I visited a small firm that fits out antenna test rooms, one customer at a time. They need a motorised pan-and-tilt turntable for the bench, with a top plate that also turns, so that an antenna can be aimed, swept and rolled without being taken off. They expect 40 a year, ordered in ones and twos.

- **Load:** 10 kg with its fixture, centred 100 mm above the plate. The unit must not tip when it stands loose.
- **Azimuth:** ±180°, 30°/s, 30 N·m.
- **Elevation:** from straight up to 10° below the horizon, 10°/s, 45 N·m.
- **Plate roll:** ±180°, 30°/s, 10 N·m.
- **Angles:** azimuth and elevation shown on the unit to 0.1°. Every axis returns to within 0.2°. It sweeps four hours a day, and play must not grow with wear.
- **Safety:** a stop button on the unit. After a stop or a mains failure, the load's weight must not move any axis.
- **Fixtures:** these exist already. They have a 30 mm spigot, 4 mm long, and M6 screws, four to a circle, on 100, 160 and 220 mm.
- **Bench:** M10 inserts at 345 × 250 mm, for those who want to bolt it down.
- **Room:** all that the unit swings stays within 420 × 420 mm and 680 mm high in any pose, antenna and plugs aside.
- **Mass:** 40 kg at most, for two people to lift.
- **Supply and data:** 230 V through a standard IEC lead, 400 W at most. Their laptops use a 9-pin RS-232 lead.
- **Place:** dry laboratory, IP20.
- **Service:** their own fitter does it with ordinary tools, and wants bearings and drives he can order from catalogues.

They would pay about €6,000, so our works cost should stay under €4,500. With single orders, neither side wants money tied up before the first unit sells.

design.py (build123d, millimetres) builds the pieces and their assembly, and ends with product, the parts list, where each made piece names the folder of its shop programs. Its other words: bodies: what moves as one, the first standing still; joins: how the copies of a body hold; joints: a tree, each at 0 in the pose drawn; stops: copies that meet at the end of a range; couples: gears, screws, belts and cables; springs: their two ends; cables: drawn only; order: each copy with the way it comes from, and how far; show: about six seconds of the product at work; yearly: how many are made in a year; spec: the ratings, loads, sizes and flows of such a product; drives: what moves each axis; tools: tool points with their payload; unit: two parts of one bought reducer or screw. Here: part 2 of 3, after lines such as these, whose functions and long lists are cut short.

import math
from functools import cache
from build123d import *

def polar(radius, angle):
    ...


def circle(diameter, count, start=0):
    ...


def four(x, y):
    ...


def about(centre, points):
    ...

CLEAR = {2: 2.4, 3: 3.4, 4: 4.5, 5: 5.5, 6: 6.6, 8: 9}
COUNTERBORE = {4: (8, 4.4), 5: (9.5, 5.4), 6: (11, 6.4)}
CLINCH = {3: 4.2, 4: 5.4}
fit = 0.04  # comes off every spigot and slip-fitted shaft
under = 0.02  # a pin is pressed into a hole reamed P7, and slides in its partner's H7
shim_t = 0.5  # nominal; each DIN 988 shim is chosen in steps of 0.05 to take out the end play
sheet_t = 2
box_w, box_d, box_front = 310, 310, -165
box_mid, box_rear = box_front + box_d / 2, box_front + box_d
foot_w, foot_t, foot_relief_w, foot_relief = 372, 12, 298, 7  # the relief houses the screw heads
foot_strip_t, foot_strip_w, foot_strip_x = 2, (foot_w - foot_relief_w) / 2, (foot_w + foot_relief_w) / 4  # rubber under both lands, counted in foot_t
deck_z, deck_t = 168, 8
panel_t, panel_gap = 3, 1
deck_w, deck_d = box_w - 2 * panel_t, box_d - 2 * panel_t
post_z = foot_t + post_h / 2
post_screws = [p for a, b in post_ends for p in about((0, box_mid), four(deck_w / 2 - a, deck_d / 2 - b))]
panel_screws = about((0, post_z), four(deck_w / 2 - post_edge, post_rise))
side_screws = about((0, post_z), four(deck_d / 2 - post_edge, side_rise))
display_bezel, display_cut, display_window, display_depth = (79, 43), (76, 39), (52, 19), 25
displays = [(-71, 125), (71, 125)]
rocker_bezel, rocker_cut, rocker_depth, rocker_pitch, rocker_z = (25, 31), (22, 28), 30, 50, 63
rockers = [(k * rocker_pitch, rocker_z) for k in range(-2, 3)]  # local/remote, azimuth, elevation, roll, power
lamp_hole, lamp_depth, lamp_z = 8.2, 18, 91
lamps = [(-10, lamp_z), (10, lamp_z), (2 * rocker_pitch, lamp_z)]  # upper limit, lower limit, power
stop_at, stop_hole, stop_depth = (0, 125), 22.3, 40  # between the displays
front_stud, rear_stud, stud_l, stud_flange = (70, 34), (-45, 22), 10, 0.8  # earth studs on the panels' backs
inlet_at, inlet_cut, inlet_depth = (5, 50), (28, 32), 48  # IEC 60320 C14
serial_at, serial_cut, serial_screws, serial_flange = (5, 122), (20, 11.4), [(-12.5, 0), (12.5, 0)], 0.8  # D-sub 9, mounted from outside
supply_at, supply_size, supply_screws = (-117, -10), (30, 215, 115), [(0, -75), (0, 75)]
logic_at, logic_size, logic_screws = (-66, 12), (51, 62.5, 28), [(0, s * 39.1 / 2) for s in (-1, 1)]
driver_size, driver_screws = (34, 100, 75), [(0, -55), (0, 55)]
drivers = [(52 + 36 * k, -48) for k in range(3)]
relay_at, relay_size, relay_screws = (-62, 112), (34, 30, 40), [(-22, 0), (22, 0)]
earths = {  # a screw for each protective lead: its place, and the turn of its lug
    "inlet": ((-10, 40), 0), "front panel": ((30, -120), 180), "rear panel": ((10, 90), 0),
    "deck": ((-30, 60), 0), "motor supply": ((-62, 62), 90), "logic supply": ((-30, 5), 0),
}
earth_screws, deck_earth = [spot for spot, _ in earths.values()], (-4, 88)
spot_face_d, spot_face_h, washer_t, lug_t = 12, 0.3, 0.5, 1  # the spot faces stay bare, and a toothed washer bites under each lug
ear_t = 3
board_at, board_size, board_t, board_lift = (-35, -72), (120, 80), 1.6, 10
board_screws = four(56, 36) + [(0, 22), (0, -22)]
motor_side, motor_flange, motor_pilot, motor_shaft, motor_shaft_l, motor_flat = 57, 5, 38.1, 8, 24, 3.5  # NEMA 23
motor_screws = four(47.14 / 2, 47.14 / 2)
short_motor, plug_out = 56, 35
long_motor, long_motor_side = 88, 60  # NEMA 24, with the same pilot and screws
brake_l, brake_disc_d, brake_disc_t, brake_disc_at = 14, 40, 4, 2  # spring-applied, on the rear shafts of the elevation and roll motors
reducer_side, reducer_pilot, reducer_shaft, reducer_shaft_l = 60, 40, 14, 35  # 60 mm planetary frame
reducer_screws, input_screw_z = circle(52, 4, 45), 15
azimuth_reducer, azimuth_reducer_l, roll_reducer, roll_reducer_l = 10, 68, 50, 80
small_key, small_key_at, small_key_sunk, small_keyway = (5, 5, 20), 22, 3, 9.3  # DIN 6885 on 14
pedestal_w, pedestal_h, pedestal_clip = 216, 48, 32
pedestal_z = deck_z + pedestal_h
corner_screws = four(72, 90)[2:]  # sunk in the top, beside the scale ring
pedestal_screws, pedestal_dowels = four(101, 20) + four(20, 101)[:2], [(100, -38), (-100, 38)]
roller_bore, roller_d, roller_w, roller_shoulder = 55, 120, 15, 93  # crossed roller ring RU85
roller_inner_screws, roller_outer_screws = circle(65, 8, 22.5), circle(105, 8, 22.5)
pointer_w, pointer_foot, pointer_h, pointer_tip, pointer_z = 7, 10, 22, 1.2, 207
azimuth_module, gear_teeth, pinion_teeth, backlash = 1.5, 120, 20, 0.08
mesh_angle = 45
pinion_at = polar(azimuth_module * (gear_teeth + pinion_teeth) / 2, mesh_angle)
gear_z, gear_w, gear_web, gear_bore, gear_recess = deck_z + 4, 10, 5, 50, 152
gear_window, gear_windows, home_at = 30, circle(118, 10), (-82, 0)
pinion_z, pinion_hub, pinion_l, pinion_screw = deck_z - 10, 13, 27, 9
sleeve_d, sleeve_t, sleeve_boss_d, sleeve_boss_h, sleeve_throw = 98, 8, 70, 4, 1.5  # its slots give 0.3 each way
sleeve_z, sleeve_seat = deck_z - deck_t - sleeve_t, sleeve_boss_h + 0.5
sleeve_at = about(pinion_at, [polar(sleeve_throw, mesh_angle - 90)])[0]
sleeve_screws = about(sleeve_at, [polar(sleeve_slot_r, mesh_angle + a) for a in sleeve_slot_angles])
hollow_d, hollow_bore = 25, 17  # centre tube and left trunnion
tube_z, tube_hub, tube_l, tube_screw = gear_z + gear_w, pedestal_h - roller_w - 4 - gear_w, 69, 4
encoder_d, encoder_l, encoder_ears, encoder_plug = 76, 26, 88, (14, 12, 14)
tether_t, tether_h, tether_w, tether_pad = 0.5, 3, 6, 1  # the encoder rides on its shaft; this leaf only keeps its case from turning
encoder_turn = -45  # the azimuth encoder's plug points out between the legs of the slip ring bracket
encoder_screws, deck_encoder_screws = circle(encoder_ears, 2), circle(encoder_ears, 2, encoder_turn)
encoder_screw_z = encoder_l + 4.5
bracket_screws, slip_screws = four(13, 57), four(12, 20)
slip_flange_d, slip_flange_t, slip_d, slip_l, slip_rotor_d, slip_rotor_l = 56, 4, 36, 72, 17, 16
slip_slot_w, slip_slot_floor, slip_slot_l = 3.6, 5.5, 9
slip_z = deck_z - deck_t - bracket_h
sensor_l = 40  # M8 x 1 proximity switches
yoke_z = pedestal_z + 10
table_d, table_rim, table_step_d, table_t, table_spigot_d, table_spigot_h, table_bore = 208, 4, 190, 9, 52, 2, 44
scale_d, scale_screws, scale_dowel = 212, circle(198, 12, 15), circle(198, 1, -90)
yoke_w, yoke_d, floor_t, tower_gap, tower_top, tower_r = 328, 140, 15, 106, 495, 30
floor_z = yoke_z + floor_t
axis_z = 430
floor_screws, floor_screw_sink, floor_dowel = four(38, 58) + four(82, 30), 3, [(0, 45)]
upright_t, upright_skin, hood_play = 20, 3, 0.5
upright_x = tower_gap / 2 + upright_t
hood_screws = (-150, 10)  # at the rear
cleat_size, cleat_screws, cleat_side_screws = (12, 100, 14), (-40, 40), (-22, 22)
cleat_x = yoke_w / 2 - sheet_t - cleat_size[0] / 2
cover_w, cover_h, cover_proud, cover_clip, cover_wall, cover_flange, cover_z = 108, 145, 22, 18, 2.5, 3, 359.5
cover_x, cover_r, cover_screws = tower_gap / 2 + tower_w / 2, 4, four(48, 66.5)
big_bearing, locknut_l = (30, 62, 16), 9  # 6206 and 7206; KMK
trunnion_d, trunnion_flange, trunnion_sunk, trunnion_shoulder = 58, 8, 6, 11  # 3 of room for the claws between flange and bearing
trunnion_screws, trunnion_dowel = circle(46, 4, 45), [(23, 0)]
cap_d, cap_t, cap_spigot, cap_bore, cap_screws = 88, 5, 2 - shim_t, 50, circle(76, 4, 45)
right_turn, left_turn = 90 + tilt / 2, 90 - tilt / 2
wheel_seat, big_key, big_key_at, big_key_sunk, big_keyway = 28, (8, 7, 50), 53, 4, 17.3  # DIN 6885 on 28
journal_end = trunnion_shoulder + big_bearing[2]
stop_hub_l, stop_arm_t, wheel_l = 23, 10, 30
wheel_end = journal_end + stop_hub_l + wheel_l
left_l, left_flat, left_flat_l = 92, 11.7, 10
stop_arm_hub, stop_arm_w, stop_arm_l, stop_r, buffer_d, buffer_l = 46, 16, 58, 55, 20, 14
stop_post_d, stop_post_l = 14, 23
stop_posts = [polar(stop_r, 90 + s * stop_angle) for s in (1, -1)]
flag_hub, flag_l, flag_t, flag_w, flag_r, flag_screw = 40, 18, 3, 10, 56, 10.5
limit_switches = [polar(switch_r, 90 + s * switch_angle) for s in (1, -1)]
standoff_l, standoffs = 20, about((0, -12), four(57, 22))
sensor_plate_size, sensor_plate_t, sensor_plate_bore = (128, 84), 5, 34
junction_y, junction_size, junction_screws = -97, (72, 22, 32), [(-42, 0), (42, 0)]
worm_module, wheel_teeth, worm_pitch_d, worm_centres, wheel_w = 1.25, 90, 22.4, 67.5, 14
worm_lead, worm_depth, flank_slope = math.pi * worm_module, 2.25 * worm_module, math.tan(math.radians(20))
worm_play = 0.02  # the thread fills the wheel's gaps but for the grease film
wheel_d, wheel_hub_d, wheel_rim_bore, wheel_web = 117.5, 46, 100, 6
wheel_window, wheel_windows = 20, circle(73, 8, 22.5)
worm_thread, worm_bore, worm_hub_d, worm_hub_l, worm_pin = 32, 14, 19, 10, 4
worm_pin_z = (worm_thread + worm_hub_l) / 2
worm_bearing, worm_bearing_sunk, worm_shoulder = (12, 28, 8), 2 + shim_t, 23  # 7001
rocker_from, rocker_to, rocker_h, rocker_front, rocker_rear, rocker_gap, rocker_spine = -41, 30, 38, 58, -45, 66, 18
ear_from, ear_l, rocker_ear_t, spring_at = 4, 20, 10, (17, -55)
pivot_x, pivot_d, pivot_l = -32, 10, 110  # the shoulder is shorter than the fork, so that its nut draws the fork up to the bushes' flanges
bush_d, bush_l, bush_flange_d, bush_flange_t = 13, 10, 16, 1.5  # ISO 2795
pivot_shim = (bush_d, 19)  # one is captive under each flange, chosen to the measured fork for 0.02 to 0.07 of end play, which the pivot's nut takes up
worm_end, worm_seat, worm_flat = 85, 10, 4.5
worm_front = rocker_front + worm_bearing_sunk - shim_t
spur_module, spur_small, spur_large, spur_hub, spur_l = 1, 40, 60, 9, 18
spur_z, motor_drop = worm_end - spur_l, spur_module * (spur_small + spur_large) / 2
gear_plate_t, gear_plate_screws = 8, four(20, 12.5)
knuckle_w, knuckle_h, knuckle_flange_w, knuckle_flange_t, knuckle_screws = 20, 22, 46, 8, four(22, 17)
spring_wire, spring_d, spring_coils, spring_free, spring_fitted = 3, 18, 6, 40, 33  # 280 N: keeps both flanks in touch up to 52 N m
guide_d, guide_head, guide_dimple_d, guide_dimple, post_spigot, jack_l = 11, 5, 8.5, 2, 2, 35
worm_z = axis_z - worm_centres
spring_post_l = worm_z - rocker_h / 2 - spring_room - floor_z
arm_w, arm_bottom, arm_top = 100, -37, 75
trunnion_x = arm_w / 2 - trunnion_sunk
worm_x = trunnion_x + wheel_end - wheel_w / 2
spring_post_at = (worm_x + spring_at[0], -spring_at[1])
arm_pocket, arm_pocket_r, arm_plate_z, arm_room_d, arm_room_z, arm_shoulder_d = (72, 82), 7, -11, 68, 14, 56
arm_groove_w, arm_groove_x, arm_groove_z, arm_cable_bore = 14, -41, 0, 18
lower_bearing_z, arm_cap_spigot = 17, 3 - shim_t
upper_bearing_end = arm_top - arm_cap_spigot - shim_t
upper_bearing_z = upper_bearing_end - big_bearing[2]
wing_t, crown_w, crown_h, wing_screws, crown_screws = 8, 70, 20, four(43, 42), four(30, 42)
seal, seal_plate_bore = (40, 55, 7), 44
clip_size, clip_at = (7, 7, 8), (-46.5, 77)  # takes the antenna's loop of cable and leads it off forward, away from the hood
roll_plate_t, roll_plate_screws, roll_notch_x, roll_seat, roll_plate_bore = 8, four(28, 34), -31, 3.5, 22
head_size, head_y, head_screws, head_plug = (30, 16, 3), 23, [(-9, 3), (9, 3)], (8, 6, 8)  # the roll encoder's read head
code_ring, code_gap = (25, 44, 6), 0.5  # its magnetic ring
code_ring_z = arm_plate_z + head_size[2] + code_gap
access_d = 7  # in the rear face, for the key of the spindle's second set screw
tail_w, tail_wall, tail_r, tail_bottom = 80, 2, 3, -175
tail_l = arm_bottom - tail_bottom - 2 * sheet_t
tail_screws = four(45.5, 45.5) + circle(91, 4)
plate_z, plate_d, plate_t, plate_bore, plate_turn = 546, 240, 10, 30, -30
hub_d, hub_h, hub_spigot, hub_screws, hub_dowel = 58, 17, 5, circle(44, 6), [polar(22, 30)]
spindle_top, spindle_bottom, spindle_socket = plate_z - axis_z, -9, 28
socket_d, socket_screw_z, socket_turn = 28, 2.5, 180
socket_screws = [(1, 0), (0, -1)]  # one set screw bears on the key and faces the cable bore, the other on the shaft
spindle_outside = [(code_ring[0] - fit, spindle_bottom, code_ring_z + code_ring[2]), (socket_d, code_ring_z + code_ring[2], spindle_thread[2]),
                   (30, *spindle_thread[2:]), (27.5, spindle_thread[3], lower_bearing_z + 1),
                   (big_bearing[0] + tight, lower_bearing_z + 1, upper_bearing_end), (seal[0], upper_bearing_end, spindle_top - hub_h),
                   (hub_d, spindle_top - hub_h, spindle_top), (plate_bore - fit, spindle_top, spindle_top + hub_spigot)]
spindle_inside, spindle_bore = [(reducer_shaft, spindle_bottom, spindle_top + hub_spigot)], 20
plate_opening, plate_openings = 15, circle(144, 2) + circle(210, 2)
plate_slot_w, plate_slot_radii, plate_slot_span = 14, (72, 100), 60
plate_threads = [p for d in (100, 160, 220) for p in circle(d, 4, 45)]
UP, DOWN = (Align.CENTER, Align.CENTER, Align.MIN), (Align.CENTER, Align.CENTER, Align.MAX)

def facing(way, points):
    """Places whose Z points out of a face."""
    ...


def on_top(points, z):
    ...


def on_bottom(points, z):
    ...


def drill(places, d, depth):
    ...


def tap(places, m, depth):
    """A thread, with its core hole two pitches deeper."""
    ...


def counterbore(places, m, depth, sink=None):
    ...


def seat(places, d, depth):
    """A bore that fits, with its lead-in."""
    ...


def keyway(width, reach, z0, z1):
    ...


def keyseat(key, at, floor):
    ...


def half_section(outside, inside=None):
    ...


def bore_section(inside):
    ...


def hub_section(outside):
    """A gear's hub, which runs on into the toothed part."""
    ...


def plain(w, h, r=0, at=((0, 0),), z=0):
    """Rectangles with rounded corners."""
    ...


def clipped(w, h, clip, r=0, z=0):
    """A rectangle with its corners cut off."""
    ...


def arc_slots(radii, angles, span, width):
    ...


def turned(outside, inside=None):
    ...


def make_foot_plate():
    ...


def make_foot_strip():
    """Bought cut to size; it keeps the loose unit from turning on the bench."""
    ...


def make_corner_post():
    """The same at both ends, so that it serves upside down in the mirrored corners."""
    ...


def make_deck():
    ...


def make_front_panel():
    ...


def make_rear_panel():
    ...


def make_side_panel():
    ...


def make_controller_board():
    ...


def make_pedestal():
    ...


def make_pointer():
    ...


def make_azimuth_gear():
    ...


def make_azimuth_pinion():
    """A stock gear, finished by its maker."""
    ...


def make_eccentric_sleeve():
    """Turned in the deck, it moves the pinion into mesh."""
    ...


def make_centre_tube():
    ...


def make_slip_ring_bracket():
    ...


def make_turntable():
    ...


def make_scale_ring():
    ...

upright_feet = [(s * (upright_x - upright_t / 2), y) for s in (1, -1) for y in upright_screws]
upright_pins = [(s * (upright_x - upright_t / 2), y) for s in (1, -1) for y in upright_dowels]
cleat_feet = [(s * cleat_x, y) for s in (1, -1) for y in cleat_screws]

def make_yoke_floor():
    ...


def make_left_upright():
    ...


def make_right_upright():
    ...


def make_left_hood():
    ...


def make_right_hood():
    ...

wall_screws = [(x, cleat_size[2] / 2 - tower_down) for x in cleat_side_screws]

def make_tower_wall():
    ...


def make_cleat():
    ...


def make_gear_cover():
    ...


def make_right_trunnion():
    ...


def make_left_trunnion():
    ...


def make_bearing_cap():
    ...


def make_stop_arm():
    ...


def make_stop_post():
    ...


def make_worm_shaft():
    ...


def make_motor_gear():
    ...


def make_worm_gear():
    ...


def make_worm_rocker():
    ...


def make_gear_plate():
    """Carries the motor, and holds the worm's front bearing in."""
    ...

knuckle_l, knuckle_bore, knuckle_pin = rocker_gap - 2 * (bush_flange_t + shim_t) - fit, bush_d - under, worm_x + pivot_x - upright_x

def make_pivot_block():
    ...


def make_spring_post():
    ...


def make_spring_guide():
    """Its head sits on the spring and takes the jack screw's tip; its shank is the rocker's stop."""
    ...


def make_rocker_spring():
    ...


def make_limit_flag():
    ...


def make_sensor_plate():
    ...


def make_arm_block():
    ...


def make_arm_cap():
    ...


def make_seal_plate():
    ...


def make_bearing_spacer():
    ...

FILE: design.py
def make_spindle():
    """The key lies on X."""
    turn = Rot(0, 0, plate_turn - socket_turn)
    with BuildPart() as part:
        revolve(half_section(spindle_outside, spindle_inside), Axis.Z)
        seat(on_top([(0, 0)], spindle_top + hub_spigot), spindle_bore, spindle_top + hub_spigot - spindle_bottom - spindle_socket)
        keyway(small_key[0], small_keyway, spindle_bottom, spindle_bottom + spindle_socket)
        tap([turn * p for p in on_top(hub_screws, spindle_top)], 6, 10.5)
        seat([turn * p for p in on_top(hub_dowel, spindle_top)], 4 - under, 7)
        for x, y in socket_screws:
            drill(facing((x, y, 0), [(x * socket_d / 2, y * socket_d / 2, socket_screw_z)]), 5, socket_d / 2)
    return part.part


def roll_plate_outline():
    with BuildSketch() as outline:
        RectangleRounded(arm_pocket[0] - 0.4, arm_pocket[1] - 0.4, arm_pocket_r)  # it floats, and the spindle centres it
        with Locations((roll_notch_x, 0)):
            RectangleRounded(30, arm_groove_w + 6, 6.5, align=(Align.MAX, Align.CENTER), mode=Mode.SUBTRACT)
    return outline.sketch


def make_roll_plate():
    with BuildPart() as part:
        extrude(roll_plate_outline(), roll_plate_t)
        seat(on_bottom([(0, 0)], 0), reducer_pilot, roll_seat)
        drill(on_bottom([(0, 0)], 0), roll_plate_bore, roll_plate_t)
        counterbore(on_top(reducer_screws, roll_plate_t), 5, roll_plate_t)
        drill(on_top(roll_plate_screws, roll_plate_t), CLEAR[4], roll_plate_t)
        tap(on_top(about((0, head_y), head_screws), roll_plate_t), 3, roll_plate_t)
    return part.part


def make_tail_tube():
    with BuildPart() as part:
        extrude(plain(tail_w, tail_w, tail_r), tail_l)
        extrude(plain(tail_w - 2 * tail_wall, tail_w - 2 * tail_wall, tail_r - tail_wall), tail_l, mode=Mode.SUBTRACT)
    return part.part


def make_tail_flange():
    with BuildPart() as part:
        extrude(plain(arm_w, arm_w), sheet_t)
        extrude(plain(tail_w - 2 * tail_wall, tail_w - 2 * tail_wall, tail_r - tail_wall), sheet_t, mode=Mode.SUBTRACT)
        drill(on_top(tail_screws, sheet_t), CLEAR[3], sheet_t)
    return part.part


def make_tail_end():
    with BuildPart() as part:
        extrude(plain(tail_w, tail_w, tail_r), sheet_t)
    return part.part


def plate_slots():
    return arc_slots(plate_slot_radii, (90, 270), plate_slot_span, plate_slot_w)


def make_load_plate():
    with BuildPart() as part:
        revolve(half_section([(plate_d, 0, plate_t)], [(plate_bore, 0, plate_t)]), Axis.Z)
        extrude(plate_slots(), plate_t, dir=(0, 0, 1), mode=Mode.SUBTRACT)
        drill(on_top(plate_openings, plate_t), plate_opening, plate_t)
        tap(on_top(plate_threads, plate_t), 6, plate_t)
        counterbore(on_top(hub_screws, plate_t), 6, plate_t)
        seat(on_bottom(hub_dowel, 0), 4, 7)
    return part.part


# ---------------------------------------------------------------- bought parts
HEADS = {2: (3.8, 1.5), 3: (5.5, 2.5), 4: (7, 3), 5: (8.5, 4), 6: (10, 5), 8: (13, 6)}  # ISO 4762: head, key


def hex_socket(key, z, depth):
    with BuildSketch(Plane.XY.offset(z - depth)) as socket:
        RegularPolygon(key / 2, 6, major_radius=False)
    extrude(socket.sketch, depth, mode=Mode.SUBTRACT)


@cache
def cap_screw(m, length):
    with BuildPart() as part:
        Cylinder(HEADS[m][0] / 2, m, align=UP)
        Cylinder(m / 2, length, align=DOWN)
        hex_socket(HEADS[m][1], m, 0.55 * m)
    return part.part


@cache
def sunk_screw(m, length):
    with BuildPart() as part:
        Cone(m / 2, 1.12 * m, 0.62 * m, align=DOWN)
        Cylinder(m / 2, length, align=DOWN)
        hex_socket(0.5 * m + 0.5, 0, 0.45 * m)
    return part.part


@cache
def button_screw(m, length):
    with BuildPart() as part:
        Cylinder(0.95 * m, 0.55 * m, align=UP)
        fillet(part.edges().sort_by(Axis.Z)[-1], 0.45 * m)
        Cylinder(m / 2, length, align=DOWN)
        hex_socket(0.5 * m + 0.5, 0.55 * m, 0.33 * m)
    return part.part


@cache
def set_screw(m, length):
    with BuildPart() as part:
        Cylinder(m / 2, length, align=DOWN)
        hex_socket(m / 2, 0, 0.4 * length)
    return part.part


@cache
def dowel(d, length):
    return turned([(d, 0, length)])


@cache
def ring(bore, d, width):
    return turned([(d, 0, width)], [(bore, 0, width)])


@cache
def shim(bore, d):
    """DIN 988: the bore is D12, the outside d12."""
    with BuildPart() as part:
        Cylinder(d / 2 - 0.1, shim_t, align=UP)
        drill(on_top([(0, 0)], shim_t), bore + 0.1, shim_t)
    return part.part


def race_diameters(bore, d):
    return bore + 0.3 * (d - bore), d - 0.3 * (d - bore)


@cache
def inner_ring(bore, d, width):
    """With the balls and seals, which stand back from its faces."""
    inner, outer = race_diameters(bore, d)
    return turned([(inner, 0, 0.6), (outer - 0.1, 0.6, width - 0.6), (inner, width - 0.6, width)], [(bore, 0, width)])


@cache
def outer_ring(bore, d, width):
    return ring(race_diameters(bore, d)[1], d, width)


@cache
def hex_nut(bore, flats, height):
    with BuildPart() as part:
        with BuildSketch():
            RegularPolygon(flats / 2, 6, major_radius=False)
            Circle(bore / 2, mode=Mode.SUBTRACT)
        extrude(amount=height)
    return part.part


@cache
def locknut(bore, d):
    with BuildPart() as part:
        revolve(half_section([(d - 6, 0, 1.5), (d, 1.5, locknut_l)], [(bore, 0, locknut_l)]), Axis.Z)
        with PolarLocations(d / 2, 4):
            Box(4, 5, locknut_l, align=UP, mode=Mode.SUBTRACT)
    return part.part


@cache
def clinch_nut(m, body, height):
    with BuildPart() as part:
        Cylinder(body / 2, height, align=UP)
        Cylinder(CLINCH[m] / 2, 0.9, align=DOWN)
        drill(on_top([(0, 0)], height), m, height + 1)
    return part.part


@cache
def hex_spacer(m, length):
    with BuildPart() as part:
        with BuildSketch():
            RegularPolygon(HEADS[m][0] / 2, 6, major_radius=False)
        extrude(amount=length)
        Cylinder(m / 2, 3 * m - 4, align=DOWN)
        drill(on_top([(0, 0)], length), m, 2.25 * m)
    return part.part


@cache
def parallel_key(key):
    with BuildPart() as part:
        extrude(keyseat((key[0] - 0.02, key[1], key[2] - 0.2), 0, 0), key[1])
    return part.part


def make_pivot_pin():
    """ISO 7379, its shoulder f9."""
    with BuildPart() as part:
        Cylinder(8, 7, align=UP)
        Cylinder(pivot_d / 2 - 0.015, pivot_l, align=DOWN)
        Cylinder(4, pivot_l + 13, align=DOWN)
        hex_socket(5, 7, 4.2)
    return part.part


def make_pivot_nut():
    """ISO 7040, with its nylon collar."""
    with BuildPart() as part:
        add(hex_nut(8, 13, 6.8))
        with Locations((0, 0, 6.8)):
            add(ring(8, 12, 2.4))
    return part.part


def make_pivot_bush():
    return turned([(bush_d, bush_flange_t - bush_l, 0), (bush_flange_d, 0, bush_flange_t)], [(pivot_d, bush_flange_t - bush_l, bush_flange_t)])


def thread_half_width(radius):
    return worm_lead / 4 + (worm_pitch_d / 2 - radius) * flank_slope


def make_worm():
    """One right-hand start; a crest stands on +Y at the middle."""
    tip = worm_pitch_d / 2 + worm_module
    with BuildSketch(Plane.XZ) as groove:
        Polygon(*[(r, s * (worm_lead / 2 - thread_half_width(r))) for r, s in ((tip - worm_depth, -1), (tip + 0.3, -1), (tip + 0.3, 1), (tip - worm_depth, 1))], align=None)
    one_turn = Solid.sweep(groove.sketch.face(), Edge.make_helix(worm_lead, worm_lead, tip - worm_depth), is_frenet=True)
    end = worm_thread / 2 + worm_hub_l
    with BuildPart() as part:
        revolve(half_section([(2 * tip, -worm_thread / 2, worm_thread / 2), (worm_hub_d, worm_thread / 2, end)], [(worm_bore, -worm_thread / 2, end)]), Axis.Z)
        for k in range(-5, 5):
            with Locations((0, 0, (k + 0.25) * worm_lead)):
                add(one_turn, mode=Mode.SUBTRACT)
        drill(facing((0, 1, 0), [(0, worm_hub_d / 2, worm_pin_z)]), worm_pin, worm_hub_d)
    return part.part


def wheel_flank(radius, offset, side):
    """Degrees from the middle of a gap to the flank that the worm leaves as it rolls through, offset along the wheel's axis."""
    angles = []
    for swing in (math.radians(k / 4) for k in range(-60, 61)):
        height = worm_centres - radius * math.cos(swing)
        flank = worm_lead * math.atan2(offset, height) / math.tau + side * (thread_half_width(math.hypot(offset, height)) + worm_play / 2)
        angles.append(swing + (flank - radius * math.sin(swing)) / (worm_module * wheel_teeth / 2))
    return math.degrees(max(angles) if side > 0 else min(angles))


def wheel_section(offset):
    """The teeth across the axis, one of them on +X; tips and roots follow the worm."""
    root, tip = [worm_centres - math.sqrt((worm_pitch_d / 2 + rise) ** 2 - offset ** 2) for rise in (worm_depth - worm_module, -worm_module)]
    flanks = [[(r, wheel_flank(r, offset, side)) for r in (root, (root + tip) / 2, tip)[::side]] for side in (-1, 1)]
    points = [[(*polar(r, a + 360 * (k + 0.5) / wheel_teeth), wheel_l - wheel_w / 2 + offset) for r, a in flank] for k in range(wheel_teeth) for flank in flanks]
    return Wire([edge for a, b in zip(points, points[1:] + points[:1]) for edge in (Edge.make_three_point_arc(*a), Edge.make_line(a[-1], b[0]))])


def make_worm_wheel():
    low, recess = wheel_l - wheel_w, (wheel_w - wheel_web) / 2
    with BuildSketch(Plane.XZ) as waste:
        with Locations((wheel_d / 2, 0)):
            Rectangle(worm_depth, 2 * wheel_l, align=Align.MIN)
        with Locations((wheel_hub_d / 2, low - recess), (wheel_hub_d / 2, wheel_l - recess)):
            RectangleRounded((wheel_rim_bore - wheel_hub_d) / 2, 2 * recess, 2, align=Align.MIN)
    with BuildPart() as part:
        add(Solid.make_loft([wheel_section(k * wheel_w / 4) for k in range(-2, 3)]))
        revolve(hub_section([(wheel_hub_d, 0, low)]), Axis.Z)
        revolve(waste.sketch, Axis.Z, mode=Mode.SUBTRACT)
        revolve(bore_section([(wheel_seat, 0, wheel_l)]), Axis.Z, mode=Mode.SUBTRACT)
        keyway(big_key[0], big_keyway, 0, wheel_l)
        drill(on_top(wheel_windows, wheel_l), wheel_window, wheel_l)
    return part.part


def make_roller_inner():
    with BuildPart() as part:
        revolve(half_section([(84, 0, roller_w)], [(roller_bore, 0, roller_w)]), Axis.Z)
        drill(on_top(roller_inner_screws, roller_w), 5, roller_w)
    return part.part


def make_roller_outer():
    with BuildPart() as part:
        revolve(half_section([(roller_d, 0, roller_w)], [(84.1, 0, roller_w)]), Axis.Z)
        counterbore(on_top(roller_outer_screws, roller_w), 5, roller_w)
    return part.part


def stepper(length, side=motor_side, rear_shaft=0):
    """The stator; its face is at z = 0, its plug on -X."""
    with BuildPart() as part:
        extrude(plain(side, side, 4), -motor_flange)
        with BuildSketch():
            Rectangle(side, side)
            with Locations(*four(side / 2, side / 2)):
                RectangleRounded(side - 37, side - 37, 5, mode=Mode.SUBTRACT)
        extrude(amount=-length)
        Cylinder(motor_pilot / 2 - fit / 2, 1.6, align=UP)
        with Locations((-side / 2, -9, 22 - length)):
            Box(9, 14, 14, align=(Align.MAX, Align.CENTER, Align.MAX))
        drill(on_top(motor_screws, 0), 5, motor_flange)
        drill(on_top([(0, 0)], 1.6), motor_shaft + 0.1, length + 2 if rear_shaft else 10)
        drill(on_top([(0, 0)], -7.95), 26.2, length - 15.9)
    return part.part


@cache
def stepper_rotor(length, rear_shaft=0):
    rear = [(motor_shaft - 0.02, -length - rear_shaft, 8 - length)] if rear_shaft else []
    with BuildPart() as part:
        revolve(half_section([*rear, (26, 8 - length, -8), (motor_shaft - 0.02, -8, motor_shaft_l)]), Axis.Z)
        with Locations((0, motor_flat, motor_shaft_l), (0, motor_flat, -length)):
            Box(motor_shaft, 1, 15, align=(Align.CENTER, Align.MIN, Align.MAX), mode=Mode.SUBTRACT)
    return part.part


def make_motor_brake():
    """Coil, springs and pressure plate; z = 0 is the motor's rear face."""
    with BuildPart() as part:
        extrude(clipped(motor_side, motor_side, 16), -brake_l)
        with Locations((-motor_side / 2, 7, -2)):
            Box(9, 10, 12, align=(Align.MAX, Align.CENTER, Align.MAX))
        drill(on_top([(0, 0)], 0), motor_shaft + 2, brake_l)
        drill(on_top([(0, 0)], 0.1 - brake_disc_at), brake_disc_d + 1, brake_disc_t + 0.2)
    return part.part


def make_brake_disc():
    with BuildPart() as part:
        with BuildSketch() as bore:
            Circle(motor_shaft / 2)
            with Locations((0, motor_flat + 0.01)):
                Rectangle(motor_shaft, 1, align=(Align.CENTER, Align.MIN), mode=Mode.SUBTRACT)
        Cylinder(brake_disc_d / 2, brake_disc_t, align=DOWN)
        extrude(bore.sketch, -brake_disc_t, mode=Mode.SUBTRACT)
    return part.part


def reducer_case(length):
    with BuildPart() as part:
        Cylinder(reducer_side / 2, length, align=DOWN)
        extrude(clipped(reducer_side, reducer_side, 3, z=-length), 24)
        Cylinder(reducer_pilot / 2 - fit / 2, 3, align=UP)
        drill(on_top(reducer_screws, 0), 5, 11)
        drill(on_bottom(motor_screws, -length), 4, 10)
        drill(on_bottom([(0, 0)], -length), motor_pilot, 3)
        drill(on_top([(0, 0)], 3), 17.1, length + 3)
        drill(on_top([(0, 0)], -15.95), 36.1, length - 22.9)
        drill(facing((0, 1, 0), [(0, reducer_side / 2, input_screw_z - length)]), 8, reducer_side / 2)
    return part.part


def reducer_input():
    """Hub and sun, set on the flat of the motor's shaft; z = 0 is the motor's face."""
    with BuildPart() as part:
        revolve(half_section([(17, 4, 7.05), (22, 7.05, 26), (36, 26, 34)], [(motor_shaft, 4, 34)]), Axis.Z)
        drill(facing((0, 1, 0), [(0, 11, input_screw_z)]), 4, 11)
    return part.part


def reducer_output(length):
    """Planet carrier and shaft, DIN 6885 keyseat on +X."""
    with BuildPart() as part:
        revolve(half_section([(36, 34.1 - length, -16), (17, -16, 5), (reducer_shaft - 0.02, 5, reducer_shaft_l)]), Axis.Z)
        extrude(keyseat(small_key, small_key_at, reducer_shaft / 2 - small_key_sunk), small_key[1], mode=Mode.SUBTRACT)
    return part.part


def make_encoder_tether():
    """A ring of spring strip: two cranked feet are screwed down, and the case is riveted on a quarter turn from them."""
    top, rim, foot = tether_h - tether_pad, encoder_d / 2, encoder_ears / 2
    with BuildPart() as part:
        with BuildSketch(Plane.XY.offset(top)):
            Circle(rim)
            Circle(rim - tether_w, mode=Mode.SUBTRACT)
        extrude(amount=-tether_t)
        with BuildSketch(Plane.XZ):
            Polygon((rim - 1, top), (rim - 1, top - tether_t), (rim + 1, top - tether_t), (rim + 1, 0), (foot + 5, 0), (foot + 5, tether_t),
                    (rim + 1 + tether_t, tether_t), (rim + 1 + tether_t, top), align=None)
            mirror(about=Plane.YZ)
        extrude(amount=5, both=True)
        drill(on_top(encoder_screws, tether_t), CLEAR[3], tether_t)
    return part.part


def make_encoder_case():
    with BuildPart() as part:
        Cylinder(encoder_d / 2, encoder_l, align=UP)
        with Locations(*circle(encoder_d - tether_w, 2, 90)):
            Cylinder(tether_w / 2 - 0.5, tether_pad, align=DOWN)
        with Locations((0, -encoder_d / 2, encoder_l / 2)):
            Box(*encoder_plug)
        drill(on_top([(0, 0)], encoder_l), 32.1, encoder_l)
        drill(on_top([(0, 0)], encoder_l - 5.95), 56.2, encoder_l - 11.9)
    return part.part


def make_encoder_hub():
    with BuildPart() as part:
        revolve(half_section([(32, 1, 6), (56, 6, encoder_l - 6), (32, encoder_l - 6, encoder_l + 1), (38, encoder_l + 1, encoder_l + 8)], [(hollow_d, 1, encoder_l + 8)]), Axis.Z)
        drill(facing((1, 0, 0), [(19, 0, encoder_screw_z)]), 4, 19)
    return part.part


def make_slip_ring_case():
    with BuildPart() as part:
        extrude(plain(slip_d, slip_flange_d, 6), -slip_flange_t)
        Cylinder(slip_d / 2, slip_l, align=DOWN)
        drill(on_top(slip_screws, 0), CLEAR[3], slip_flange_t)
        drill(on_top([(0, 0)], 0), slip_rotor_d + 0.1, 5)
        drill(on_top([(0, 0)], -4.95), 24.2, slip_l - 9.9)
    return part.part


def make_slip_ring_rotor():
    with BuildPart() as part:
        revolve(half_section([(24, 5 - slip_l, -5), (slip_rotor_d, -5, slip_rotor_l)]), Axis.Z)
        with Locations((0, slip_slot_floor, slip_rotor_l)):
            Box(slip_slot_w, slip_rotor_d, slip_slot_l, align=(Align.CENTER, Align.MIN, Align.MAX), mode=Mode.SUBTRACT)
    return part.part


@cache
def proximity_switch():
    """The sensing face is at z = 0."""
    return turned([(8, 0, sensor_l)])


def make_read_head():
    with BuildPart() as part:
        extrude(plain(*head_size[:2], 6), head_size[2])
        with Locations((0, head_size[1] / 2, head_size[2])):
            Box(*head_plug, align=(Align.CENTER, Align.MAX, Align.MIN))
        drill(on_top(head_screws, head_size[2]), 3.2, head_size[2])
    return part.part


def make_code_ring():
    bore, d, width = code_ring
    with BuildPart() as part:
        revolve(half_section([(d, 0, width)], [(bore, 0, width)]), Axis.Z)
        drill(facing((0, 1, 0), [(0, d / 2, width / 2)]), 3, d / 2)
    return part.part


def make_cable_clip():
    with BuildPart() as part:
        Box(*clip_size, align=(Align.MIN, Align.CENTER, Align.CENTER))
        drill(facing((0, 1, 0), [(clip_size[0] / 2 + 0.5, clip_size[1] / 2, 0)]), 3.5, clip_size[1])
    return part.part


def make_junction_block():
    with BuildPart() as part:
        extrude(plain(*junction_size[:2]), junction_size[2])
        extrude(plain(2 * junction_screws[1][0] + 10, 12, 3), ear_t)
        drill(on_top(junction_screws, ear_t), CLEAR[4], ear_t)
    return part.part


def snap_body(cut, depth):
    """What passes through a panel's cut-out, with a sprung barb on each side."""
    w, h = cut[0] - 0.3, cut[1] - 0.3
    with BuildSketch(Plane.XZ) as barbs:
        for s in (1, -1):
            Polygon(*[(s * x, z) for x, z in ((w / 2 - 0.5, -panel_t), (w / 2 + 0.65, -panel_t), (w / 2 - 0.5, -panel_t - 7))][::-s], align=None)
    Box(w, h, depth, align=DOWN)
    extrude(barbs.sketch, 4, both=True)
    with Locations((w / 2 - 1.6, 0, 0), (1.6 - w / 2, 0, 0)):
        Box(1.2, h, 15, align=DOWN, mode=Mode.SUBTRACT)


def make_display():
    with BuildPart() as part:
        snap_body(display_cut, display_depth)
        extrude(plain(*display_bezel, 1), 3)
        extrude(plain(display_window[0] + 4, display_window[1] + 4, z=3), -2, taper=45, mode=Mode.SUBTRACT)
    return part.part


def make_display_lens():
    with BuildPart() as part:
        extrude(plain(*display_window, z=1), 0.5)
    return part.part


def rocker_switch(upper, lower):
    """upper, lower: how far the two ends of the rocker stand out."""
    with BuildPart() as part:
        snap_body(rocker_cut, rocker_depth - 9)
        extrude(plain(*rocker_bezel, 1), 2)
        with BuildSketch(Plane.YZ):
            Polygon((-11.5, 1), (11.5, 1), (11.5, upper), (0, 3.5), (-11.5, lower), align=None)
        extrude(amount=9, both=True)
        with GridLocations(10, 9, 2, 3):
            Box(6.3, 0.8, rocker_depth, align=DOWN)
    return part.part


def make_lamp():
    with BuildPart() as part:
        Cylinder(4.8, 1.5, align=UP)
        Cylinder(3.2, 6, align=UP)
        fillet(part.edges().sort_by(Axis.Z)[-1], 3)
        Cylinder(4, lamp_depth, align=DOWN)
    return part.part


def make_mains_inlet():
    with BuildPart() as part:
        snap_body(inlet_cut, inlet_depth)
        extrude(plain(inlet_cut[0] + 4, inlet_cut[1] + 4, 2), 2)
        extrude(Pos(0, 4, 0) * clipped(21, 17, 3, z=2), -16, mode=Mode.SUBTRACT)
        with Locations((-7, 2, -14), (7, 2, -14), (0, 6, -14)):
            Box(2, 4, 13, align=UP)
        extrude(plain(20, 6, 1, [(0, -11)], 2), 1)
    return part.part


def make_serial_socket():
    """z = 0 is the panel's outer face."""
    with BuildPart() as part:
        extrude(plain(30.8, 12.5, 1), serial_flange)
        extrude(plain(16.3, 7.9, 2.5), serial_flange + 6)
        extrude(plain(19.2, 10.8, 3), -panel_t - 10)
        drill(on_top(serial_screws, serial_flange), 3.1, serial_flange)
    return part.part


def make_jack_post():
    with BuildPart() as part:
        with BuildSketch():
            RegularPolygon(2.5, 6, major_radius=False)
            Circle(1.4, mode=Mode.SUBTRACT)
        extrude(amount=4.8)
        Cylinder(1.5, 8, align=DOWN)
    return part.part


def make_stop_button():
    return turned([(22, -stop_depth, 0), (29, 0, 4), (20, 4, 12), (40, 12, 22)])


def power_supply(size, screws, m):
    with BuildPart() as part:
        extrude(plain(*size[:2], 1), size[2])
        drill(on_bottom(screws, 0), m, 6)
    return part.part


def eared_case(size, screws, foot):
    with BuildPart() as part:
        extrude(plain(*size[:2], 1), size[2])
        extrude(plain(*foot, 2), ear_t)
        drill(on_top(screws, ear_t), CLEAR[4], ear_t)
    return part.part


driver_plugs = {"signal": -34, "power": 0, "motor": 30}


@cache
def stepper_driver():
    with BuildPart() as part:
        add(eared_case(driver_size, driver_screws, (driver_size[0], 2 * driver_screws[1][1] + 10)))
        extrude(plain(12, 24, at=[(0, y) for y in driver_plugs.values()], z=driver_size[2]), 10)
        extrude(plain(6, 4, at=[(driver_size[0] / 2, 10 * k) for k in range(-4, 5)], z=8), driver_size[2], mode=Mode.SUBTRACT)
    return part.part


def toothed_washer():
    with BuildPart() as part:
        with BuildSketch():
            Circle(4)
            Circle(2.15, mode=Mode.SUBTRACT)
            with PolarLocations(4, 11):
                Rectangle(2, 0.5, mode=Mode.SUBTRACT)
        extrude(amount=washer_t)
    return part.part


def make_weld_stud():
    return turned([(10, 0, stud_flange), (4, stud_flange, stud_l)])


def make_earth_lug():
    with BuildPart() as part:
        extrude(plain(9, 20, 4, [(0, 5.5)]), lug_t)
        with Locations((0, 12, 0)):
            Box(5, 7, 5, align=UP)
        drill(on_top([(0, 0)], lug_t), 4.3, lug_t)
    return part.part


# ---------------------------------------------------------------- where everything stands
def at(place, places):
    return [place * p for p in places]


FLIP = Rot(180, 0, 0)
front = Plane((0, box_front + panel_t, 0), (1, 0, 0), (0, -1, 0)).location
rear = Plane((0, box_rear - panel_t, 0), (-1, 0, 0), (0, 1, 0)).location
sides = [Plane((s * deck_w / 2, box_mid, 0), (0, s, 0), (s, 0, 0)).location for s in (1, -1)]
posts = [Pos(x, y + box_mid, post_z) * turn for (x, y), turn in zip(four(deck_w / 2, deck_d / 2), (Rot(0, 0, 180), FLIP, Rot(0, 0, 0), Rot(0, 180, 0)))]
studs = [front * Pos(*front_stud) * FLIP * Rot(0, 0, 90), rear * Pos(*rear_stud) * FLIP * Rot(0, 0, -90)]
deck_under, board_z = deck_z - deck_t, foot_t + board_lift
earth_seats = {  # the bare faces that take a washer and a lug
    **{name: Pos(*spot, foot_t - spot_face_h) * Rot(0, 0, turn) for name, (spot, turn) in earths.items()},
    "on the deck": Pos(*deck_earth, deck_under + spot_face_h) * Rot(0, 0, -90) * FLIP,
    **{name: stud * Pos(0, 0, stud_flange) for name, stud in zip(("on the front panel", "on the rear panel"), studs)},
}
lugs = {name: place * Pos(0, 0, washer_t) for name, place in earth_seats.items()}
lug_tops = [lug * Pos(0, 0, lug_t) for lug in lugs.values()]
sleeve = Pos(*sleeve_at, sleeve_z) * Rot(0, 0, mesh_angle)
pinion_axis = Pos(*pinion_at, sleeve_z) * Rot(0, 0, mesh_angle)
pinion_turn = pinion_axis * Rot(0, 0, 180 / pinion_teeth)  # a gap faces the gear's tooth
pinion = pinion_turn * Pos(0, 0, pinion_z - sleeve_z)
azimuth_motor = pinion_axis * Pos(0, 0, -azimuth_reducer_l) * Rot(0, 0, 90)
roller = Pos(0, 0, pedestal_z - roller_w)
azimuth_encoder = Pos(0, 0, deck_under) * Rot(0, 0, encoder_turn) * Rot(0, 180, 0)
pointer = Plane((0, -pedestal_w / 2, pointer_z), (1, 0, 0), (0, -1, 0)).location
home_tip = gear_z - 3.2

right, left = [Plane((0, 0, axis_z), (0, s, 0), (s, 0, 0)).location for s in (1, -1)]  # Z runs outward along the elevation axis
right_shaft, left_shaft = right * Pos(0, 0, trunnion_x) * Rot(0, 0, right_turn), left * Pos(0, 0, trunnion_x)
towers = [right, left]
cleats = [Pos(cleat_x, 0, floor_z), Rot(0, 0, 180) * Pos(cleat_x, 0, floor_z)]
cover = Plane((cover_x, -yoke_d / 2, cover_z), (1, 0, 0), (0, -1, 0)).location
sensor_x = upright_x + standoff_l
encoder_x, switch_x = sensor_x + sensor_plate_t, trunnion_x + journal_end + flag_l + 1
tethers = [azimuth_encoder, left * Pos(0, 0, encoder_x)]
encoders = [tether * Pos(0, 0, tether_h) for tether in tethers]
worm = Plane((worm_x, 0, worm_z), (1, 0, 0), (0, -1, 0)).location
elevation_motor = worm * Pos(0, -motor_drop, rocker_front)
motor_gear_turn = Rot(0, 0, 180 / spur_small)
elevation_brake = elevation_motor * Rot(0, 0, 90) * Pos(0, 0, -long_motor)  # 1 mm clear of the spring post
pivot_block = right * Pos(0, -worm_centres, upright_x)
knuckle_ends = at(worm, on_top([(pivot_x, 0)], knuckle_l / 2) + on_bottom([(pivot_x, 0)], -knuckle_l / 2))
spring_foot = Pos(*spring_post_at, floor_z + spring_post_l)
spring_top = spring_foot * Pos(0, 0, spring_fitted)
ear_top = worm_z - rocker_h / 2 + rocker_ear_t

arm = Pos(0, 0, axis_z)
spindle, socket = arm * Rot(0, 0, plate_turn), arm * Rot(0, 0, socket_turn)
roll_reducer_face = arm * Pos(0, 0, arm_plate_z - roll_plate_t)
roll_motor = roll_reducer_face * Pos(0, 0, -roll_reducer_l)
roll_brake = roll_motor * Pos(0, 0, -short_motor)
crown_z = arm_top + crown_h

rows = {  # the places of each row of like parts
    "Foot strip": [Pos(foot_strip_x, box_mid, 0), Pos(-foot_strip_x, box_mid, 0) * Rot(0, 0, 180)],
    "Corner post": posts,
    "Side panel": sides,
    "Foot screw": on_bottom(post_screws, foot_relief),
    "Deck screw": on_top(post_screws, deck_z),
    "Panel screw": [face * p for face, screws in ((front, panel_screws), (rear, panel_screws), (sides[0], side_screws), (sides[1], side_screws)) for p in on_top(screws, panel_t)],
    "Display": at(front, on_top(displays, panel_t)),
    "Toggle rocker": at(front, on_top(rockers[::4], panel_t)),
    "Jog rocker": at(front, on_top(rockers[1:4], panel_t)),
    "Lamp": at(front, on_top(lamps, panel_t)),
    "Lamp nut": at(front, on_bottom(lamps, 0)),
    "Jack post": at(rear, on_top(about(serial_at, serial_screws), panel_t + serial_flange)),
    "Socket nut": [p * Rot(0, 0, 90) for p in at(rear, on_bottom(about(serial_at, serial_screws), 0))],
    "Supply screw": on_bottom(about(supply_at, supply_screws), foot_relief),
    "Logic supply screw": on_bottom(about(logic_at, logic_screws), foot_relief),
    "Stepper driver": on_top(drivers, foot_t),
    "Equipment screw": on_top([p for spot in drivers for p in about(spot, driver_screws)] + about(relay_at, relay_screws), foot_t + ear_t),
    "Earth stud": studs,
    "Earth washer": list(earth_seats.values()),
    "Earth lug": list(lugs.values()),
    "Earth nut": lug_tops[-2:],
    "Earth screw": lug_tops[:-2],
    "Board spacer": on_top(about(board_at, board_screws), foot_t),
    "Board screw": on_top(about(board_at, board_screws), board_z + board_t),
    "Pedestal screw": on_bottom(pedestal_screws, deck_under),
    "Corner screw": on_top(corner_screws, pedestal_z - COUNTERBORE[6][1]),
    "Pedestal dowel": on_top(pedestal_dowels, deck_under),
    "Roller ring screw": on_top(roller_outer_screws, pedestal_z - COUNTERBORE[5][1]),
    "Gear screw": on_bottom(roller_inner_screws, tube_z - gear_web),
    "Turntable screw": on_top(roller_inner_screws, yoke_z - COUNTERBORE[5][1]),

    "Scale screw": on_top(scale_screws, yoke_z - 0.04),
    "Sleeve screw": on_bottom(sleeve_screws, sleeve_z),
    "Azimuth reducer screw": at(pinion_axis, on_top(reducer_screws, sleeve_t + sleeve_boss_h - COUNTERBORE[5][1])),
    "Motor screw": [motor * p for motor in (azimuth_motor, elevation_motor, roll_motor) for p in on_bottom(motor_screws, -motor_flange)],
    "Encoder tether": tethers,
    "Encoder case": encoders,
    "Encoder screw": [spot * p for spot in tethers for p in on_top(encoder_screws, tether_t)],
    "Encoder set screw": [spot * facing((1, 0, 0), [((hollow_d - fit) / 2 + 6, 0, encoder_screw_z)])[0] for spot in encoders],
    "Input set screw": [motor * facing((0, 1, 0), [(0, motor_flat + 6, input_screw_z)])[0] for motor in (azimuth_motor, roll_motor)],
    "Bracket screw": on_bottom(bracket_screws, deck_under - sheet_t),
    "Bracket nut": on_top(slip_screws, slip_z + sheet_t),
    "Slip ring screw": on_bottom(slip_screws, slip_z - slip_flange_t),
    "Proximity switch": on_bottom([home_at], home_tip) + at(left, on_top(limit_switches, switch_x)),
    "Switch nut": on_bottom([home_at], deck_under) + at(left, on_top(limit_switches, encoder_x)),
    "Floor screw": on_top(floor_screws, floor_z - floor_screw_sink),
    "Upright screw": on_bottom(upright_feet + [spring_post_at], yoke_z + COUNTERBORE[6][1]),
    "Upright dowel": on_top(upright_pins, floor_z - 10),
    "Cleat": cleats,
    "Cleat screw": on_top(cleat_feet, floor_z + cleat_size[2]),
    "Tower wall": [t * Pos(0, 0, yoke_w / 2 - sheet_t) for t in towers],
    "Wall screw": [t * p for t in towers for p in on_top(wall_screws, yoke_w / 2)],
    "Hood screw": facing((0, 1, 0), [(s * (upright_x - upright_t / 2), yoke_d / 2, axis_z + y) for s in (1, -1) for y in hood_screws]),
    "Cover screw": at(cover, on_top(cover_screws, cover_flange)),
    "Cover nut": at(cover, on_bottom([p for p in cover_screws if p[0] > 0], -sheet_t)),
    "Trunnion screw": [t * p for t in towers for p in on_top(trunnion_screws, trunnion_x + trunnion_flange - COUNTERBORE[5][1])],
    "Trunnion dowel": [t * p for t in towers for p in on_top(trunnion_dowel, trunnion_x - 7)],
    "Trunnion bearing": [t * Pos(0, 0, trunnion_x + trunnion_shoulder) for t in towers],
    "Bearing shim": [t * Pos(0, 0, trunnion_x + journal_end) for t in towers] + [arm * Pos(0, 0, upper_bearing_end)],
    "Pivot shim": knuckle_ends,
    "Pivot bush": [end * Pos(0, 0, shim_t) for end in knuckle_ends],
    "Bearing cap": [t * Pos(0, 0, upright_x) for t in towers],
    "Cap screw": [t * p for t in towers for p in on_top(cap_screws, upright_x + cap_t)],
    "Stop post": at(right, on_top(stop_posts, upright_x)),
    "Stop buffer": at(right, on_top(stop_posts, upright_x + stop_post_l - buffer_l)),
    "Stop screw": at(right, on_top(stop_posts, upright_x + stop_post_l)),
    "Pivot screw": at(pivot_block, on_top(knuckle_screws, knuckle_flange_t)),
    "Worm bearing": [worm * Pos(0, 0, z - worm_bearing[2]) for z in (worm_front, -rocker_gap / 2)],
    "Gear plate screw": at(worm, on_top(gear_plate_screws, rocker_front + gear_plate_t - COUNTERBORE[4][1])),
    "Gear set screw": at(worm, facing((0, 1, 0), [(0, worm_flat + 6, spur_z + spur_hub / 2)]))
    + at(worm * Pos(0, -motor_drop, 0) * motor_gear_turn, facing((0, 1, 0), [(0, motor_flat + 6, spur_z + spur_hub / 2)])),
    "Plate spacer": at(left, on_top(standoffs, upright_x)),
    "Sensor plate screw": at(left, on_top(standoffs, encoder_x)),
    "Junction screw": at(left, on_top(about((0, junction_y), junction_screws), upright_x + ear_t)),
    "Roll bearing": [arm * Pos(0, 0, z) for z in (upper_bearing_z, lower_bearing_z)],
    "Wing screw": at(arm, on_top(wing_screws, arm_top + wing_t)),
    "Seal plate screw": at(arm, on_top(crown_screws, crown_z + panel_t)),
    "Roll reducer screw": at(arm, on_top(reducer_screws, arm_plate_z - COUNTERBORE[5][1])),
    "Read head screw": at(arm, on_top(about((0, head_y), head_screws), arm_plate_z + head_size[2])),
    "Spindle set screw": at(socket, facing((1, 0, 0), [(reducer_shaft / 2 - small_key_sunk + small_key[1] + 6, 0, socket_screw_z)])
                            + facing((0, -1, 0), [(0, 0.01 - reducer_shaft / 2 - 6, socket_screw_z)])),
    "Roll plate screw": at(roll_reducer_face, on_bottom(roll_plate_screws, 0)),
    "Tail screw": at(arm, on_bottom(tail_screws, arm_bottom - sheet_t)),
    "Hub screw": at(spindle, on_top(hub_screws, spindle_top + plate_t - COUNTERBORE[6][1])),
    "Reducer key": [spot * Pos(reducer_shaft / 2 - small_key_sunk, 0, small_key_at) for spot in (pinion_turn, roll_reducer_face * Rot(0, 0, socket_turn))],
}


def row(name, shape):
    return [place * shape for place in rows[name]]


if __name__ == "__main__":
    assembly = Compound(children=[
        Location() * make_foot_plate(),  # Foot plate-1
        *row("Foot strip", make_foot_strip()),  # Foot strip
        *row("Corner post", make_corner_post()),  # Corner post
        Pos(0, 0, deck_under) * make_deck(),  # Deck-1
        front * make_front_panel(),  # Front panel-1
        rear * make_rear_panel(),  # Rear panel-1
        *row("Side panel", make_side_panel()),  # Side panel
        *row("Foot screw", button_screw(5, 12)),  # Foot screw
        *row("Deck screw", cap_screw(5, 16)),  # Deck screw
        *row("Panel screw", sunk_screw(4, 10)),  # Panel screw
        *row("Display", make_display()),  # Display
        *row("Display", make_display_lens()),  # Display lens
        *row("Toggle rocker", rocker_switch(3, 7)),  # Toggle rocker
        *row("Jog rocker", rocker_switch(5.5, 5.5)),  # Jog rocker
        *row("Lamp", make_lamp()),  # Lamp
        *row("Lamp nut", hex_nut(8, 13, 4)),  # Lamp nut
        rear * Pos(*inlet_at, panel_t) * make_mains_inlet(),  # Mains inlet-1
        rear * Pos(*serial_at, panel_t) * make_serial_socket(),  # Serial socket-1
        *row("Jack post", make_jack_post()),  # Jack post
        *row("Socket nut", hex_nut(3, 5.5, 2.4)),  # Socket nut
        front * Pos(*stop_at, panel_t) * make_stop_button(),  # Stop button-1
        front * Pos(*stop_at, 0) * FLIP * hex_nut(22, 26, 5),  # Stop button nut-1
        Pos(*supply_at, foot_t) * power_supply(supply_size, supply_screws, 4),  # Motor supply-1
        *row("Supply screw", cap_screw(4, 10)),  # Supply screw
        Pos(*logic_at, foot_t) * power_supply(logic_size, logic_screws, 3),  # Logic supply-1
        *row("Logic supply screw", cap_screw(3, 8)),  # Logic supply screw
        *row("Stepper driver", stepper_driver()),  # Stepper driver
        Pos(*relay_at, foot_t) * eared_case(relay_size, relay_screws, (2 * relay_screws[1][0] + 10, 14)),  # Power relay-1
        *row("Equipment screw", cap_screw(4, 8)),  # Equipment screw
        *row("Earth lug", make_earth_lug()),  # Earth lug
        *row("Earth washer", toothed_washer()),  # Earth washer
        *row("Earth screw", cap_screw(4, 6)),  # Earth screw
        *row("Earth stud", make_weld_stud()),  # Earth stud
        *row("Earth nut", hex_nut(4, 7, 3.2)),  # Earth nut
        *row("Board spacer", hex_spacer(3, board_lift)),  # Board spacer
        Pos(*board_at, board_z) * make_controller_board(),  # Controller board-1
        *row("Board screw", cap_screw(3, 6)),  # Board screw
        Pos(0, 0, deck_z) * make_pedestal(),  # Pedestal-1
        *row("Pedestal screw", cap_screw(6, 20)),  # Pedestal screw
        *row("Corner screw", cap_screw(6, 50)),  # Corner screw
        *row("Pedestal dowel", dowel(6, 16)),  # Pedestal dowel
        pointer * make_pointer(),  # Pointer-1
        pointer * Pos(0, 0, sheet_t) * cap_screw(2, 6),  # Pointer screw-1
        roller * make_roller_outer(),  # Roller ring outer-1
        roller * make_roller_inner(),  # Roller ring inner-1
        *row("Roller ring screw", cap_screw(5, 20)),  # Roller ring screw
        Pos(0, 0, tube_z) * make_centre_tube(),  # Centre tube-1
        Pos(0, 0, gear_z) * make_azimuth_gear(),  # Azimuth gear-1
        *row("Gear screw", cap_screw(5, 30)),  # Gear screw
        Pos(*home_at, gear_z) * FLIP * button_screw(4, 8),  # Home target screw-1
        Pos(0, 0, yoke_z) * make_turntable(),  # Turntable-1
        *row("Turntable screw", cap_screw(5, 12)),  # Turntable screw
        Pos(0, 0, yoke_z - table_t) * make_scale_ring(),  # Scale ring-1
        *row("Scale screw", sunk_screw(3, 8)),  # Scale screw
        Pos(*scale_dowel[0], yoke_z - 8) * dowel(3, 8),  # Scale dowel-1
        sleeve * make_eccentric_sleeve(),  # Eccentric sleeve-1
        *row("Sleeve screw", cap_screw(5, 14)),  # Sleeve screw
        pinion_axis * Rot(0, 0, 90) * reducer_case(azimuth_reducer_l),  # Azimuth reducer case-1
        pinion_turn * reducer_output(azimuth_reducer_l),  # Azimuth reducer output-1
        azimuth_motor * reducer_input(),  # Azimuth reducer input-1
        *row("Azimuth reducer screw", cap_screw(5, 16)),  # Azimuth reducer screw
        azimuth_motor * stepper(short_motor),  # Azimuth stator-1
        azimuth_motor * stepper_rotor(short_motor),  # Azimuth rotor-1
        *row("Motor screw", cap_screw(4, 12)),  # Motor screw
        pinion * make_azimuth_pinion(),  # Azimuth pinion-1
        pinion * facing((0, 1, 0), [(0, reducer_shaft / 2 + 4.99, pinion_screw)])[0] * set_screw(4, 5),  # Pinion set screw-1
        *row("Reducer key", parallel_key(small_key)),  # Reducer key
        *row("Encoder tether", make_encoder_tether()),  # Encoder tether
        *row("Encoder case", make_encoder_case()),  # Encoder case
        *row("Encoder case", make_encoder_hub()),  # Encoder hub
        *row("Encoder screw", cap_screw(3, 6)),  # Encoder screw
        *row("Encoder set screw", set_screw(4, 6)),  # Encoder set screw
        *row("Input set screw", set_screw(4, 6)),  # Input set screw
        Pos(0, 0, slip_z) * make_slip_ring_bracket(),  # Slip ring bracket-1
        *row("Bracket screw", cap_screw(4, 10)),  # Bracket screw
        *row("Bracket nut", clinch_nut(3, 6.3, 1.5)),  # Bracket nut
        Pos(0, 0, slip_z) * make_slip_ring_case(),  # Slip ring case-1
        Pos(0, 0, slip_z) * make_slip_ring_rotor(),  # Slip ring rotor-1
        *row("Slip ring screw", cap_screw(3, 8)),  # Slip ring screw
        facing((0, 1, 0), [(0, (hollow_d - fit) / 2, tube_z - tube_l + tube_screw)])[0] * cap_screw(3, 6),  # Drive pin screw-1
        *row("Proximity switch", proximity_switch()),  # Proximity switch
        *row("Switch nut", hex_nut(8, 13, 4)),  # Switch nut
        Pos(0, 0, yoke_z) * make_yoke_floor(),  # Yoke floor-1
        Pos(*floor_dowel[0], yoke_z - 8) * dowel(6, 16),  # Floor dowel-1
        *row("Floor screw", cap_screw(6, 20)),  # Floor screw
        right * Pos(0, 0, tower_gap / 2) * make_right_upright(),  # Right upright-1
        left * Pos(0, 0, tower_gap / 2) * make_left_upright(),  # Left upright-1
        *row("Upright screw", cap_screw(6, 20)),  # Upright screw
        *row("Upright dowel", dowel(6, 20)),  # Upright dowel
        *row("Cleat", make_cleat()),  # Cleat
        *row("Cleat screw", cap_screw(4, 20)),  # Cleat screw
        right * Pos(0, 0, tower_gap / 2) * make_right_hood(),  # Right hood-1
        left * Pos(0, 0, tower_gap / 2) * make_left_hood(),  # Left hood-1
        *row("Tower wall", make_tower_wall()),  # Tower wall
        *row("Wall screw", button_screw(4, 8)),  # Wall screw
        *row("Hood screw", button_screw(4, 8)),  # Hood screw
        cover * make_gear_cover(),  # Gear cover-1
        *row("Cover screw", cap_screw(4, 12)),  # Cover screw
        *row("Cover nut", clinch_nut(4, 7.9, 2)),  # Cover nut
        right_shaft * make_right_trunnion(),  # Right trunnion-1
        left_shaft * make_left_trunnion(),  # Left trunnion-1
        *row("Trunnion screw", cap_screw(5, 10)),  # Trunnion screw
        *row("Trunnion dowel", dowel(6, 14)),  # Trunnion dowel
        *row("Trunnion bearing", inner_ring(*big_bearing)),  # Trunnion bearing inner
        *row("Trunnion bearing", outer_ring(*big_bearing)),  # Trunnion bearing outer
        *row("Bearing shim", shim(50, big_bearing[1])),  # Bearing shim
        *row("Bearing cap", make_bearing_cap()),  # Bearing cap
        *row("Cap screw", cap_screw(4, 12)),  # Cap screw
        right_shaft * Pos(wheel_seat / 2 - big_key_sunk, 0, big_key_at) * parallel_key(big_key),  # Wheel key-1
        right_shaft * Pos(0, 0, journal_end) * make_stop_arm(),  # Stop arm-1
        right_shaft * Pos(0, 0, wheel_end - wheel_l) * make_worm_wheel(),  # Worm wheel-1
        right_shaft * Pos(0, 0, wheel_end) * locknut(25, 38),  # Wheel locknut-1
        *row("Stop post", make_stop_post()),  # Stop post
        *row("Stop buffer", ring(stop_post_d - 0.4, buffer_d, buffer_l)),  # Stop buffer
        *row("Stop screw", cap_screw(8, 35)),  # Stop screw
        pivot_block * make_pivot_block(),  # Pivot block-1
        *row("Pivot screw", cap_screw(5, 16)),  # Pivot screw
        worm * make_worm_rocker(),  # Worm rocker-1
        *row("Pivot shim", shim(*pivot_shim)),  # Pivot shim
        *row("Pivot bush", make_pivot_bush()),  # Pivot bush
        worm * Pos(pivot_x, 0, rocker_front + gear_plate_t) * make_pivot_pin(),  # Pivot pin-1
        worm * Pos(pivot_x, 0, rocker_rear) * FLIP * ring(8.4, 16, 1.6),  # Pivot washer-1
        worm * Pos(pivot_x, 0, rocker_rear - 1.6) * FLIP * make_pivot_nut(),  # Pivot nut-1
        worm * make_worm_shaft(),  # Worm shaft-1
        worm * make_worm(),  # Worm-1
        worm * Pos(0, -9, worm_pin_z) * Rot(-90, 0, 0) * dowel(worm_pin, 18),  # Worm pin-1
        worm * Pos(0, 0, worm_front) * shim(20, worm_bearing[1]),  # Worm shim-1
        *row("Worm bearing", inner_ring(*worm_bearing)),  # Worm bearing inner
        *row("Worm bearing", outer_ring(*worm_bearing)),  # Worm bearing outer
        worm * Pos(0, 0, rocker_front) * make_gear_plate(),  # Gear plate-1
        *row("Gear plate screw", cap_screw(4, 12)),  # Gear plate screw
        elevation_motor * Rot(0, 0, 90) * stepper(long_motor, long_motor_side, brake_l - 1),  # Elevation stator-1
        elevation_motor * motor_gear_turn * stepper_rotor(long_motor, brake_l - 1),  # Elevation rotor-1
        elevation_brake * make_motor_brake(),  # Elevation brake-1
        elevation_motor * motor_gear_turn * Pos(0, 0, -long_motor - brake_disc_at) * make_brake_disc(),  # Elevation brake disc-1
        worm * Pos(0, 0, spur_z) * make_worm_gear(),  # Worm gear-1
        worm * Pos(0, -motor_drop, spur_z) * motor_gear_turn * make_motor_gear(),  # Motor gear-1
        *row("Gear set screw", set_screw(4, 6)),  # Gear set screw
        Pos(*spring_post_at, floor_z) * make_spring_post(),  # Spring post-1
        spring_top * make_spring_guide(),  # Spring guide-1
        spring_foot * make_rocker_spring(),  # Rocker spring-1
        spring_top * Pos(0, 0, guide_head - guide_dimple + jack_l) * set_screw(8, jack_l),  # Jack screw-1
        Pos(*spring_post_at, ear_top) * hex_nut(8, 13, 6.8),  # Jack nut-1
        left_shaft * Pos(0, 0, journal_end) * make_limit_flag(),  # Limit flag-1
        left_shaft * facing((0, -1, 0), [(0, -left_flat - 8, journal_end + flag_screw)])[0] * set_screw(5, 8),  # Flag set screw-1
        *row("Plate spacer", hex_spacer(4, standoff_l)),  # Plate spacer
        left * Pos(0, 0, sensor_x) * make_sensor_plate(),  # Sensor plate-1
        *row("Sensor plate screw", cap_screw(4, 12)),  # Sensor plate screw
        left * Pos(0, junction_y, upright_x) * make_junction_block(),  # Junction block-1
        *row("Junction screw", cap_screw(4, 10)),  # Junction screw
        arm * make_arm_block(),  # Arm block-1
        arm * Pos(0, 0, arm_top) * make_arm_cap(),  # Arm cap-1
        *row("Wing screw", cap_screw(5, 16)),  # Wing screw
        arm * Pos(0, 0, crown_z - seal[2]) * ring(*seal),  # Lip seal-1
        arm * Pos(0, 0, crown_z) * make_seal_plate(),  # Seal plate-1
        *row("Seal plate screw", cap_screw(4, 10)),  # Seal plate screw
        arm * Pos(arm_w / 2, *clip_at) * make_cable_clip(),  # Cable clip-1
        *row("Roll bearing", inner_ring(*big_bearing)),  # Roll bearing inner
        *row("Roll bearing", outer_ring(*big_bearing)),  # Roll bearing outer
        arm * Pos(0, 0, lower_bearing_z + big_bearing[2]) * make_bearing_spacer(),  # Bearing spacer-1
        socket * make_spindle(),  # Spindle-1
        *row("Spindle set screw", set_screw(5, 6)),  # Spindle set screw
        arm * Pos(0, arm_w / 2, socket_screw_z) * Rot(-90, 0, 0) * turned([(access_d + 0.2, -6, 0), (access_d + 3, 0, 1)]),  # Access plug-1
        spindle * Pos(0, 0, spindle_top) * turned([(spindle_bore + 0.3, 0, 4)]),  # Spindle plug-1
        spindle * Pos(0, 0, lower_bearing_z) * FLIP * locknut(30, 45),  # Spindle locknut-1
        roll_reducer_face * make_roll_plate(),  # Roll plate-1
        *row("Roll plate screw", cap_screw(4, 16)),  # Roll plate screw
        arm * Pos(0, head_y, arm_plate_z) * make_read_head(),  # Roll read head-1
        *row("Read head screw", cap_screw(3, 8)),  # Read head screw
        socket * Pos(0, 0, code_ring_z) * make_code_ring(),  # Roll code ring-1
        socket * facing((0, 1, 0), [(0, (code_ring[0] - fit) / 2 + 8, code_ring_z + code_ring[2] / 2)])[0] * set_screw(3, 8),  # Code ring set screw-1
        roll_reducer_face * reducer_case(roll_reducer_l),  # Roll reducer case-1
        roll_reducer_face * Rot(0, 0, socket_turn) * reducer_output(roll_reducer_l),  # Roll reducer output-1
        roll_motor * reducer_input(),  # Roll reducer input-1
        *row("Roll reducer screw", cap_screw(5, 12)),  # Roll reducer screw
        roll_motor * stepper(short_motor, rear_shaft=brake_l - 1),  # Roll stator-1
        roll_motor * stepper_rotor(short_motor, brake_l - 1),  # Roll rotor-1
        roll_brake * make_motor_brake(),  # Roll brake-1
        roll_brake * Pos(0, 0, -brake_disc_at) * make_brake_disc(),  # Roll brake disc-1
        arm * Pos(0, 0, arm_bottom - sheet_t) * make_tail_flange(),  # Tail flange-1
        arm * Pos(0, 0, tail_bottom + sheet_t) * make_tail_tube(),  # Tail tube-1
        arm * Pos(0, 0, tail_bottom) * make_tail_end(),  # Tail end-1
        *row("Tail screw", cap_screw(3, 8)),  # Tail screw
        spindle * Pos(0, 0, spindle_top) * make_load_plate(),  # Load plate-1
        spindle * Pos(*hub_dowel[0], spindle_top - 6) * dowel(4, 12),  # Hub dowel-1
        *row("Hub screw", cap_screw(6, 12)),  # Hub screw
    ])
